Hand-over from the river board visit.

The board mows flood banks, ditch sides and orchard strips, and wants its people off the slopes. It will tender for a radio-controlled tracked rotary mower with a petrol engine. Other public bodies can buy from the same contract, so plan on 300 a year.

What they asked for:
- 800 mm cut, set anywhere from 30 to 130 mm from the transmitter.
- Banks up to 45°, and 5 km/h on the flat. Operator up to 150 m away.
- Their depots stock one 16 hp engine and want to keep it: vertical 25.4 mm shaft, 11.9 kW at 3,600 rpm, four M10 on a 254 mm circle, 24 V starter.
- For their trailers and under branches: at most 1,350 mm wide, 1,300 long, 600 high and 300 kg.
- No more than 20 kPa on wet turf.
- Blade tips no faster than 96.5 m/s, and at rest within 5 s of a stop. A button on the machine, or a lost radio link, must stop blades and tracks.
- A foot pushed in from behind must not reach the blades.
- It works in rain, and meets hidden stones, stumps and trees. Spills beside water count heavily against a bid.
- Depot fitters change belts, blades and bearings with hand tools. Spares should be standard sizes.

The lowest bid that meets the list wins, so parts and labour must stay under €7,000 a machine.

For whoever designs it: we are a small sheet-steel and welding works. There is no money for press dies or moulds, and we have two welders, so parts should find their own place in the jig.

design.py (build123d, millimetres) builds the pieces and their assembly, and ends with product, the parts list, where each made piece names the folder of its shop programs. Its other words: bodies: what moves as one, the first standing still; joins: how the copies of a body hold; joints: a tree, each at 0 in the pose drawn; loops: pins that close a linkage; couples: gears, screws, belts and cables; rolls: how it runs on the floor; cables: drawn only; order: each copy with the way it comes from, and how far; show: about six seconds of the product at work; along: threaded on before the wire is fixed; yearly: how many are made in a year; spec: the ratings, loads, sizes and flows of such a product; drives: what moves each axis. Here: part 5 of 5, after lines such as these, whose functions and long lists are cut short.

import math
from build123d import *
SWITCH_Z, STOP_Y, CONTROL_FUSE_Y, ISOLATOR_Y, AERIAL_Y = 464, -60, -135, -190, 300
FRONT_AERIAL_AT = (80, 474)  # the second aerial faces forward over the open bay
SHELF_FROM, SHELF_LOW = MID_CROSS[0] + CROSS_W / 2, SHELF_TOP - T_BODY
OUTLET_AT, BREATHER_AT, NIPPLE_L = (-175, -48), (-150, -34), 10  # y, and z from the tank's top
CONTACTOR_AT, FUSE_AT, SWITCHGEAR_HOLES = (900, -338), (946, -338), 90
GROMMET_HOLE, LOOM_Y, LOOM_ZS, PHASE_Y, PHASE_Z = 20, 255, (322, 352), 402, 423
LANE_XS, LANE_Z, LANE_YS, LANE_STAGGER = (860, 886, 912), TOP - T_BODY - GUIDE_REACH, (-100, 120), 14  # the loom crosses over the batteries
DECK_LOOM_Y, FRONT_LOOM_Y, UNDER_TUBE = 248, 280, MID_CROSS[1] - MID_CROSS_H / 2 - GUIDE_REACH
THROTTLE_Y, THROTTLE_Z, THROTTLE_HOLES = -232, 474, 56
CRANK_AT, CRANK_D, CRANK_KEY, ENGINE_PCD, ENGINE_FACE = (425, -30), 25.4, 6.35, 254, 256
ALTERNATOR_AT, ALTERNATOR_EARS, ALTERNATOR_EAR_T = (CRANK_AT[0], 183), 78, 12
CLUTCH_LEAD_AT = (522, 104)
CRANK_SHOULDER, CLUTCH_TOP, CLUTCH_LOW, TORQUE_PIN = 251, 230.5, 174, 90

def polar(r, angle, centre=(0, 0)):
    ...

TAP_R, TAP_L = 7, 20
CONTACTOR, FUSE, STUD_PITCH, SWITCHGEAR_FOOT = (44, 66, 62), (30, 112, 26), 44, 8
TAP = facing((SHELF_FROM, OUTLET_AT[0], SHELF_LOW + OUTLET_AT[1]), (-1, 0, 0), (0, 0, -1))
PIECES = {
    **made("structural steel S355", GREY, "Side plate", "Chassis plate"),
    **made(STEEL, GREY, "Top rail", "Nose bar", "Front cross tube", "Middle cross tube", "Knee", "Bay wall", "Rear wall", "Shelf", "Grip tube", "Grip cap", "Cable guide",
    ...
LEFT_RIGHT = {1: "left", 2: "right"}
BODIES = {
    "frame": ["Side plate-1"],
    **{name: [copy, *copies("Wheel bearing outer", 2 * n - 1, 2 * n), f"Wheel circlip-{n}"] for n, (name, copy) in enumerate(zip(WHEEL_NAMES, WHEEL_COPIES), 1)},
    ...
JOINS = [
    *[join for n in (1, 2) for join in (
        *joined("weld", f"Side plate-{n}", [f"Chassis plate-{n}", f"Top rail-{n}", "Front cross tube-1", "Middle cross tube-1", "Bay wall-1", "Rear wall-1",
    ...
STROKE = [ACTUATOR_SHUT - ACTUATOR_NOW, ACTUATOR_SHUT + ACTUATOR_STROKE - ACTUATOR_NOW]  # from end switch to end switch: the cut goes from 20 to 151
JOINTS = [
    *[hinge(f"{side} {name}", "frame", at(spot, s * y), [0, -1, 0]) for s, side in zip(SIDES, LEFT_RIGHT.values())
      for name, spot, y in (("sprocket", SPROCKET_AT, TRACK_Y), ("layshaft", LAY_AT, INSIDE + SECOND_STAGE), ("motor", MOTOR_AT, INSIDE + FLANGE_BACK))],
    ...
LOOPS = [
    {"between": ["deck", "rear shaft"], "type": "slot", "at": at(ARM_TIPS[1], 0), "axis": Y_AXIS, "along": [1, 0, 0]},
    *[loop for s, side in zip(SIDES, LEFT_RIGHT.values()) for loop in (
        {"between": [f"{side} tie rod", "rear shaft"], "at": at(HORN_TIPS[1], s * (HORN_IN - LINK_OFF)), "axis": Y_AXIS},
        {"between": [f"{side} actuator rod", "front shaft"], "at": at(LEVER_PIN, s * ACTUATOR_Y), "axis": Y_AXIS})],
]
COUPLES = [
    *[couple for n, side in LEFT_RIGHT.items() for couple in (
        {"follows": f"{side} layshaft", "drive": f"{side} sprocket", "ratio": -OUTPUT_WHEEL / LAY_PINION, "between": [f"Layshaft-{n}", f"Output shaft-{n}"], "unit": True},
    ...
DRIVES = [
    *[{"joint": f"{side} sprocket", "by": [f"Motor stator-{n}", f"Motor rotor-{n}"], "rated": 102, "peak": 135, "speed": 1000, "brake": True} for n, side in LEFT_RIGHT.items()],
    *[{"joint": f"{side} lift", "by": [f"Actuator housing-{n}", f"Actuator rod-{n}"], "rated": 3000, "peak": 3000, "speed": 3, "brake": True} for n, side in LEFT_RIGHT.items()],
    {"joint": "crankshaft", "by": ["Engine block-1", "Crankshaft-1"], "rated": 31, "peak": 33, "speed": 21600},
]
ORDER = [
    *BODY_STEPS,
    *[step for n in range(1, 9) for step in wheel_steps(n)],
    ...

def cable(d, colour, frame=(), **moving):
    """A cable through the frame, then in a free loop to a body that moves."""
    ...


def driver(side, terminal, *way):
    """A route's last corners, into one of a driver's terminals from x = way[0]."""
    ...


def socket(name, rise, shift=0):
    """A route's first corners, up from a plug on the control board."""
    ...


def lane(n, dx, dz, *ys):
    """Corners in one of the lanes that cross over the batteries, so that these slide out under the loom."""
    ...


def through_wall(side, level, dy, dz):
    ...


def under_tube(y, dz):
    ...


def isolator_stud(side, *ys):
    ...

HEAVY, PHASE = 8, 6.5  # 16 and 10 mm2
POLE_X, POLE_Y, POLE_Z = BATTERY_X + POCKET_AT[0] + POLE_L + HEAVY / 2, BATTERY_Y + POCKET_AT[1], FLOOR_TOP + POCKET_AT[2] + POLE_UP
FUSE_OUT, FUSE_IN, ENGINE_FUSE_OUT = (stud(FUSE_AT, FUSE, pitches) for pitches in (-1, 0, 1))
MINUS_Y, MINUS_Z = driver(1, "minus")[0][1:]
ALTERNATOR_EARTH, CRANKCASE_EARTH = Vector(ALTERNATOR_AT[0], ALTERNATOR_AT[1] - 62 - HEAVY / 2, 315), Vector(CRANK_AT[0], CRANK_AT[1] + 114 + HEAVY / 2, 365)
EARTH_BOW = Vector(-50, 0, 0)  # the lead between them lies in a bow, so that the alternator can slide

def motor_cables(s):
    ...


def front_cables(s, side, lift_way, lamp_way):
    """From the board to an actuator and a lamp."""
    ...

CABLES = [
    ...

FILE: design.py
    cable(HEAVY, "black", [(858, MINUS_Y, MINUS_Z + 7), (858, MINUS_Y, 400), (LANE_XS[1], MINUS_Y, LANE_Z + 3), *lane(1, 0, 3, -290), (899, driver(-1, "minus")[0][1], LANE_Z), *driver(-1, "minus", 899)]),
    *motor_cables(-1), *motor_cables(1),
    # control board
    cable(3.5, "red", [*isolator_stud(-1, ISOLATOR_Y + 7, -165), (940, CONTROL_FUSE_Y - 6, SWITCH_Z)]),
    cable(3.5, "red", [*socket("supply", 310, 2.5), (930, 262, 360), (930, 250, LANE_Z + 5), *lane(2, 2, 5, 200, -112), (936, CONTROL_FUSE_Y + 6, SWITCH_Z)]),
    cable(3.5, "black", [*socket("supply", 296, -2.5), (872, 276, 330), (872, MINUS_Y - 8, 352), (854, MINUS_Y, MINUS_Z - 7)]),
    cable(6, "grey", [*socket("stop", 400), (940, 270, LANE_Z - 2), *lane(2, 4, -2, 190, 40), (935, -15, SWITCH_Z), (935, STOP_Y + 10, SWITCH_Z)]),

    cable(4.5, "black", [*socket("contactor", 325), (915, 268, 350), (LANE_XS[1] + 3, 262, 400), *lane(1, 3, -3.5, 262, -274), (CONTACTOR_AT[0] - 10, -274, 290),
                         (CONTACTOR_AT[0] - 10, CONTACTOR_AT[1] + CONTACTOR[1] / 2, 290)]),
    cable(4.5, "grey", [*socket("left driver", 340), (LANE_XS[1] - 3, 272, 400), *lane(1, -3, -3.5, 272, -284), (874, -284, 410), (874, driver(-1, "signal")[0][1], 372), *driver(-1, "signal")]),
    cable(4.5, "grey", [*socket("right driver", 305), (874, driver(1, "signal")[0][1], 335), *driver(1, "signal", 874)]),
    cable(3.5, "grey", [*socket("receiver", 310), (920, 350, 360), (958, AERIAL_Y + 12, 410), (958, AERIAL_Y + 12, SWITCH_Z - 14)]),
    cable(3, "black", [(846, FRONT_AERIAL_AT[0] - 6, FRONT_AERIAL_AT[1]), (846, 50, FRONT_AERIAL_AT[1]), (848, 30, 488), (958, 30, 488), (958, 235, 488), (958, 255, 470), (958, AERIAL_Y - 24, 470)]),
    *front_cables(-1, "left", *[[*socket(plug, rise), (LANE_XS[0] + 8 + dx, y, 350), (LANE_XS[0] + 8 + dx, y, LANE_Z + dz), *lane(0, dx, dz, 200, -236), (LANE_XS[0] + dx, -236, LOOM_ZS[0] + dz)]
                                for plug, rise, y, dx, dz in (("left lift", 335, 280, -3, -3), ("left lamp", 320, 270, 3, -2))]),
    *front_cables(1, "right", [*socket("right lift", 300), (885, LOOM_Y, 319)], [*socket("right lamp", 310), (872, LOOM_Y - 6, 325)]),
    # to the deck, in loops that are long enough for its whole lift
    cable(HEAVY, "red", [ENGINE_FUSE_OUT, (*ENGINE_FUSE_OUT[:2], 355), (885, -LOOM_Y - 4, 355), *through_wall(-1, 1, 0, 3), *under_tube(-DECK_LOOM_Y, 3)],
          deck=[(455, -186, 385), (455, -186, 348)]),
    cable(5, "black", [*socket("engine", 332), (LANE_XS[0] + 2, 268, 360), *lane(0, 0, 3, 268, -268), (LANE_XS[0], -268, LOOM_ZS[1] - 4), *through_wall(-1, 1, 0, -4), *under_tube(-DECK_LOOM_Y, -4)],
          deck=[(447, -222, 385), (447, -222, 325), (447, -194, 325)]),
    cable(HEAVY, "black", [(POLE_X, POLE_Y, POLE_Z - 4), (POLE_X, LOOM_Y - 3, POLE_Z - 4), (835, LOOM_Y, LOOM_ZS[1] + 3), *through_wall(1, 1, 0, 3)[1:], *under_tube(DECK_LOOM_Y, 3)],
          deck=[(500, 116, 385), (500, 116, 345), (500, CRANK_AT[1] + 114, 345)]),
    cable(4.5, "black", [*socket("clutch", 322), (880, LOOM_Y + 6, 346), *through_wall(1, 1, 0, -4), *under_tube(DECK_LOOM_Y, -4)],
          deck=[(*CLUTCH_LEAD_AT, 375), (*CLUTCH_LEAD_AT, CLUTCH_LOW + 4), (*polar(72, 70, CRANK_AT), CLUTCH_LOW + 4)]),
    cable(HEAVY, "red", deck=[(ALTERNATOR_AT[0] + 7, ALTERNATOR_AT[1] + 24, 379), (470, 190, 398), (478, 92, 398), (537, 50, 390), (537, -110, 390), (520, -172, 390), (468, -172, 390), (468, -172, 348)]),
    cable(HEAVY, "black", deck=[ALTERNATOR_EARTH, ALTERNATOR_EARTH + EARTH_BOW, CRANKCASE_EARTH + EARTH_BOW, CRANKCASE_EARTH]),
    cable(5, "black", [(823, THROTTLE_Y + 19, 464), (815, -185, 462), (770, -200, 440), (740, -222, 388), (665, -222, 388), (620, -228, 410), (580, -236, 410), (540, -255, 410), (540, -255, 330)],  # throttle cable
          deck=[(335, -205, 372), (305, -205, 372)]),
    cable(9, "#b5a92e", [(TAP * Pos(0, 0, TAP_L + NIPPLE_L)).position, (TAP * Pos(0, 0, 70)).position, (522, -222, 285)],  # fuel hose
          deck=[(330, -204, 341), (317, -204, 341)]),
    cable(6, "black", [*[(x, BREATHER_AT[0], SHELF_LOW + BREATHER_AT[1]) for x in (SHELF_FROM - NIPPLE_L, 562)], (548, -200, 345), (530, -235, 305)],  # the tank breathes into the air cleaner
          deck=[(330, -204, 357), (305, -204, 357)]),
]

product = {
    "name": "Remote-control tracked lawn mower",
    "yearly": 300,
    "pieces": PIECES,
    "bodies": BODIES,
    "joins": JOINS,
    "joints": JOINTS,
    "loops": LOOPS,
    "couples": COUPLES,
    "drives": DRIVES,
    "rolls": {"along": [-1, 0, 0], "wheels": [[f"{side} sprocket", f"Sprocket-{n}"] for n, side in LEFT_RIGHT.items()]},
    "cables": CABLES,
    "order": ORDER,
    "show": [
        {"move": {"left lift": STROKE[1], "throttle": 25}, "seconds": 1, "light": True},
        {"move": {"left lift": STROKE[0], "crankshaft": 1440}, "seconds": 2},
        {"move": {"roll": 600, "crankshaft": 4320}, "seconds": 3, "steady": True},
        {"move": {"left lift": 0}, "seconds": 1},
    ],
    "spec": {"grams": 275000, "volts": 24,
             "loads": [{"joint": "left sprocket", "newton_metres": 135}, {"joint": "rotor", "newton_metres": 50}, {"joint": "left lift", "newtons": 3000}]},
}
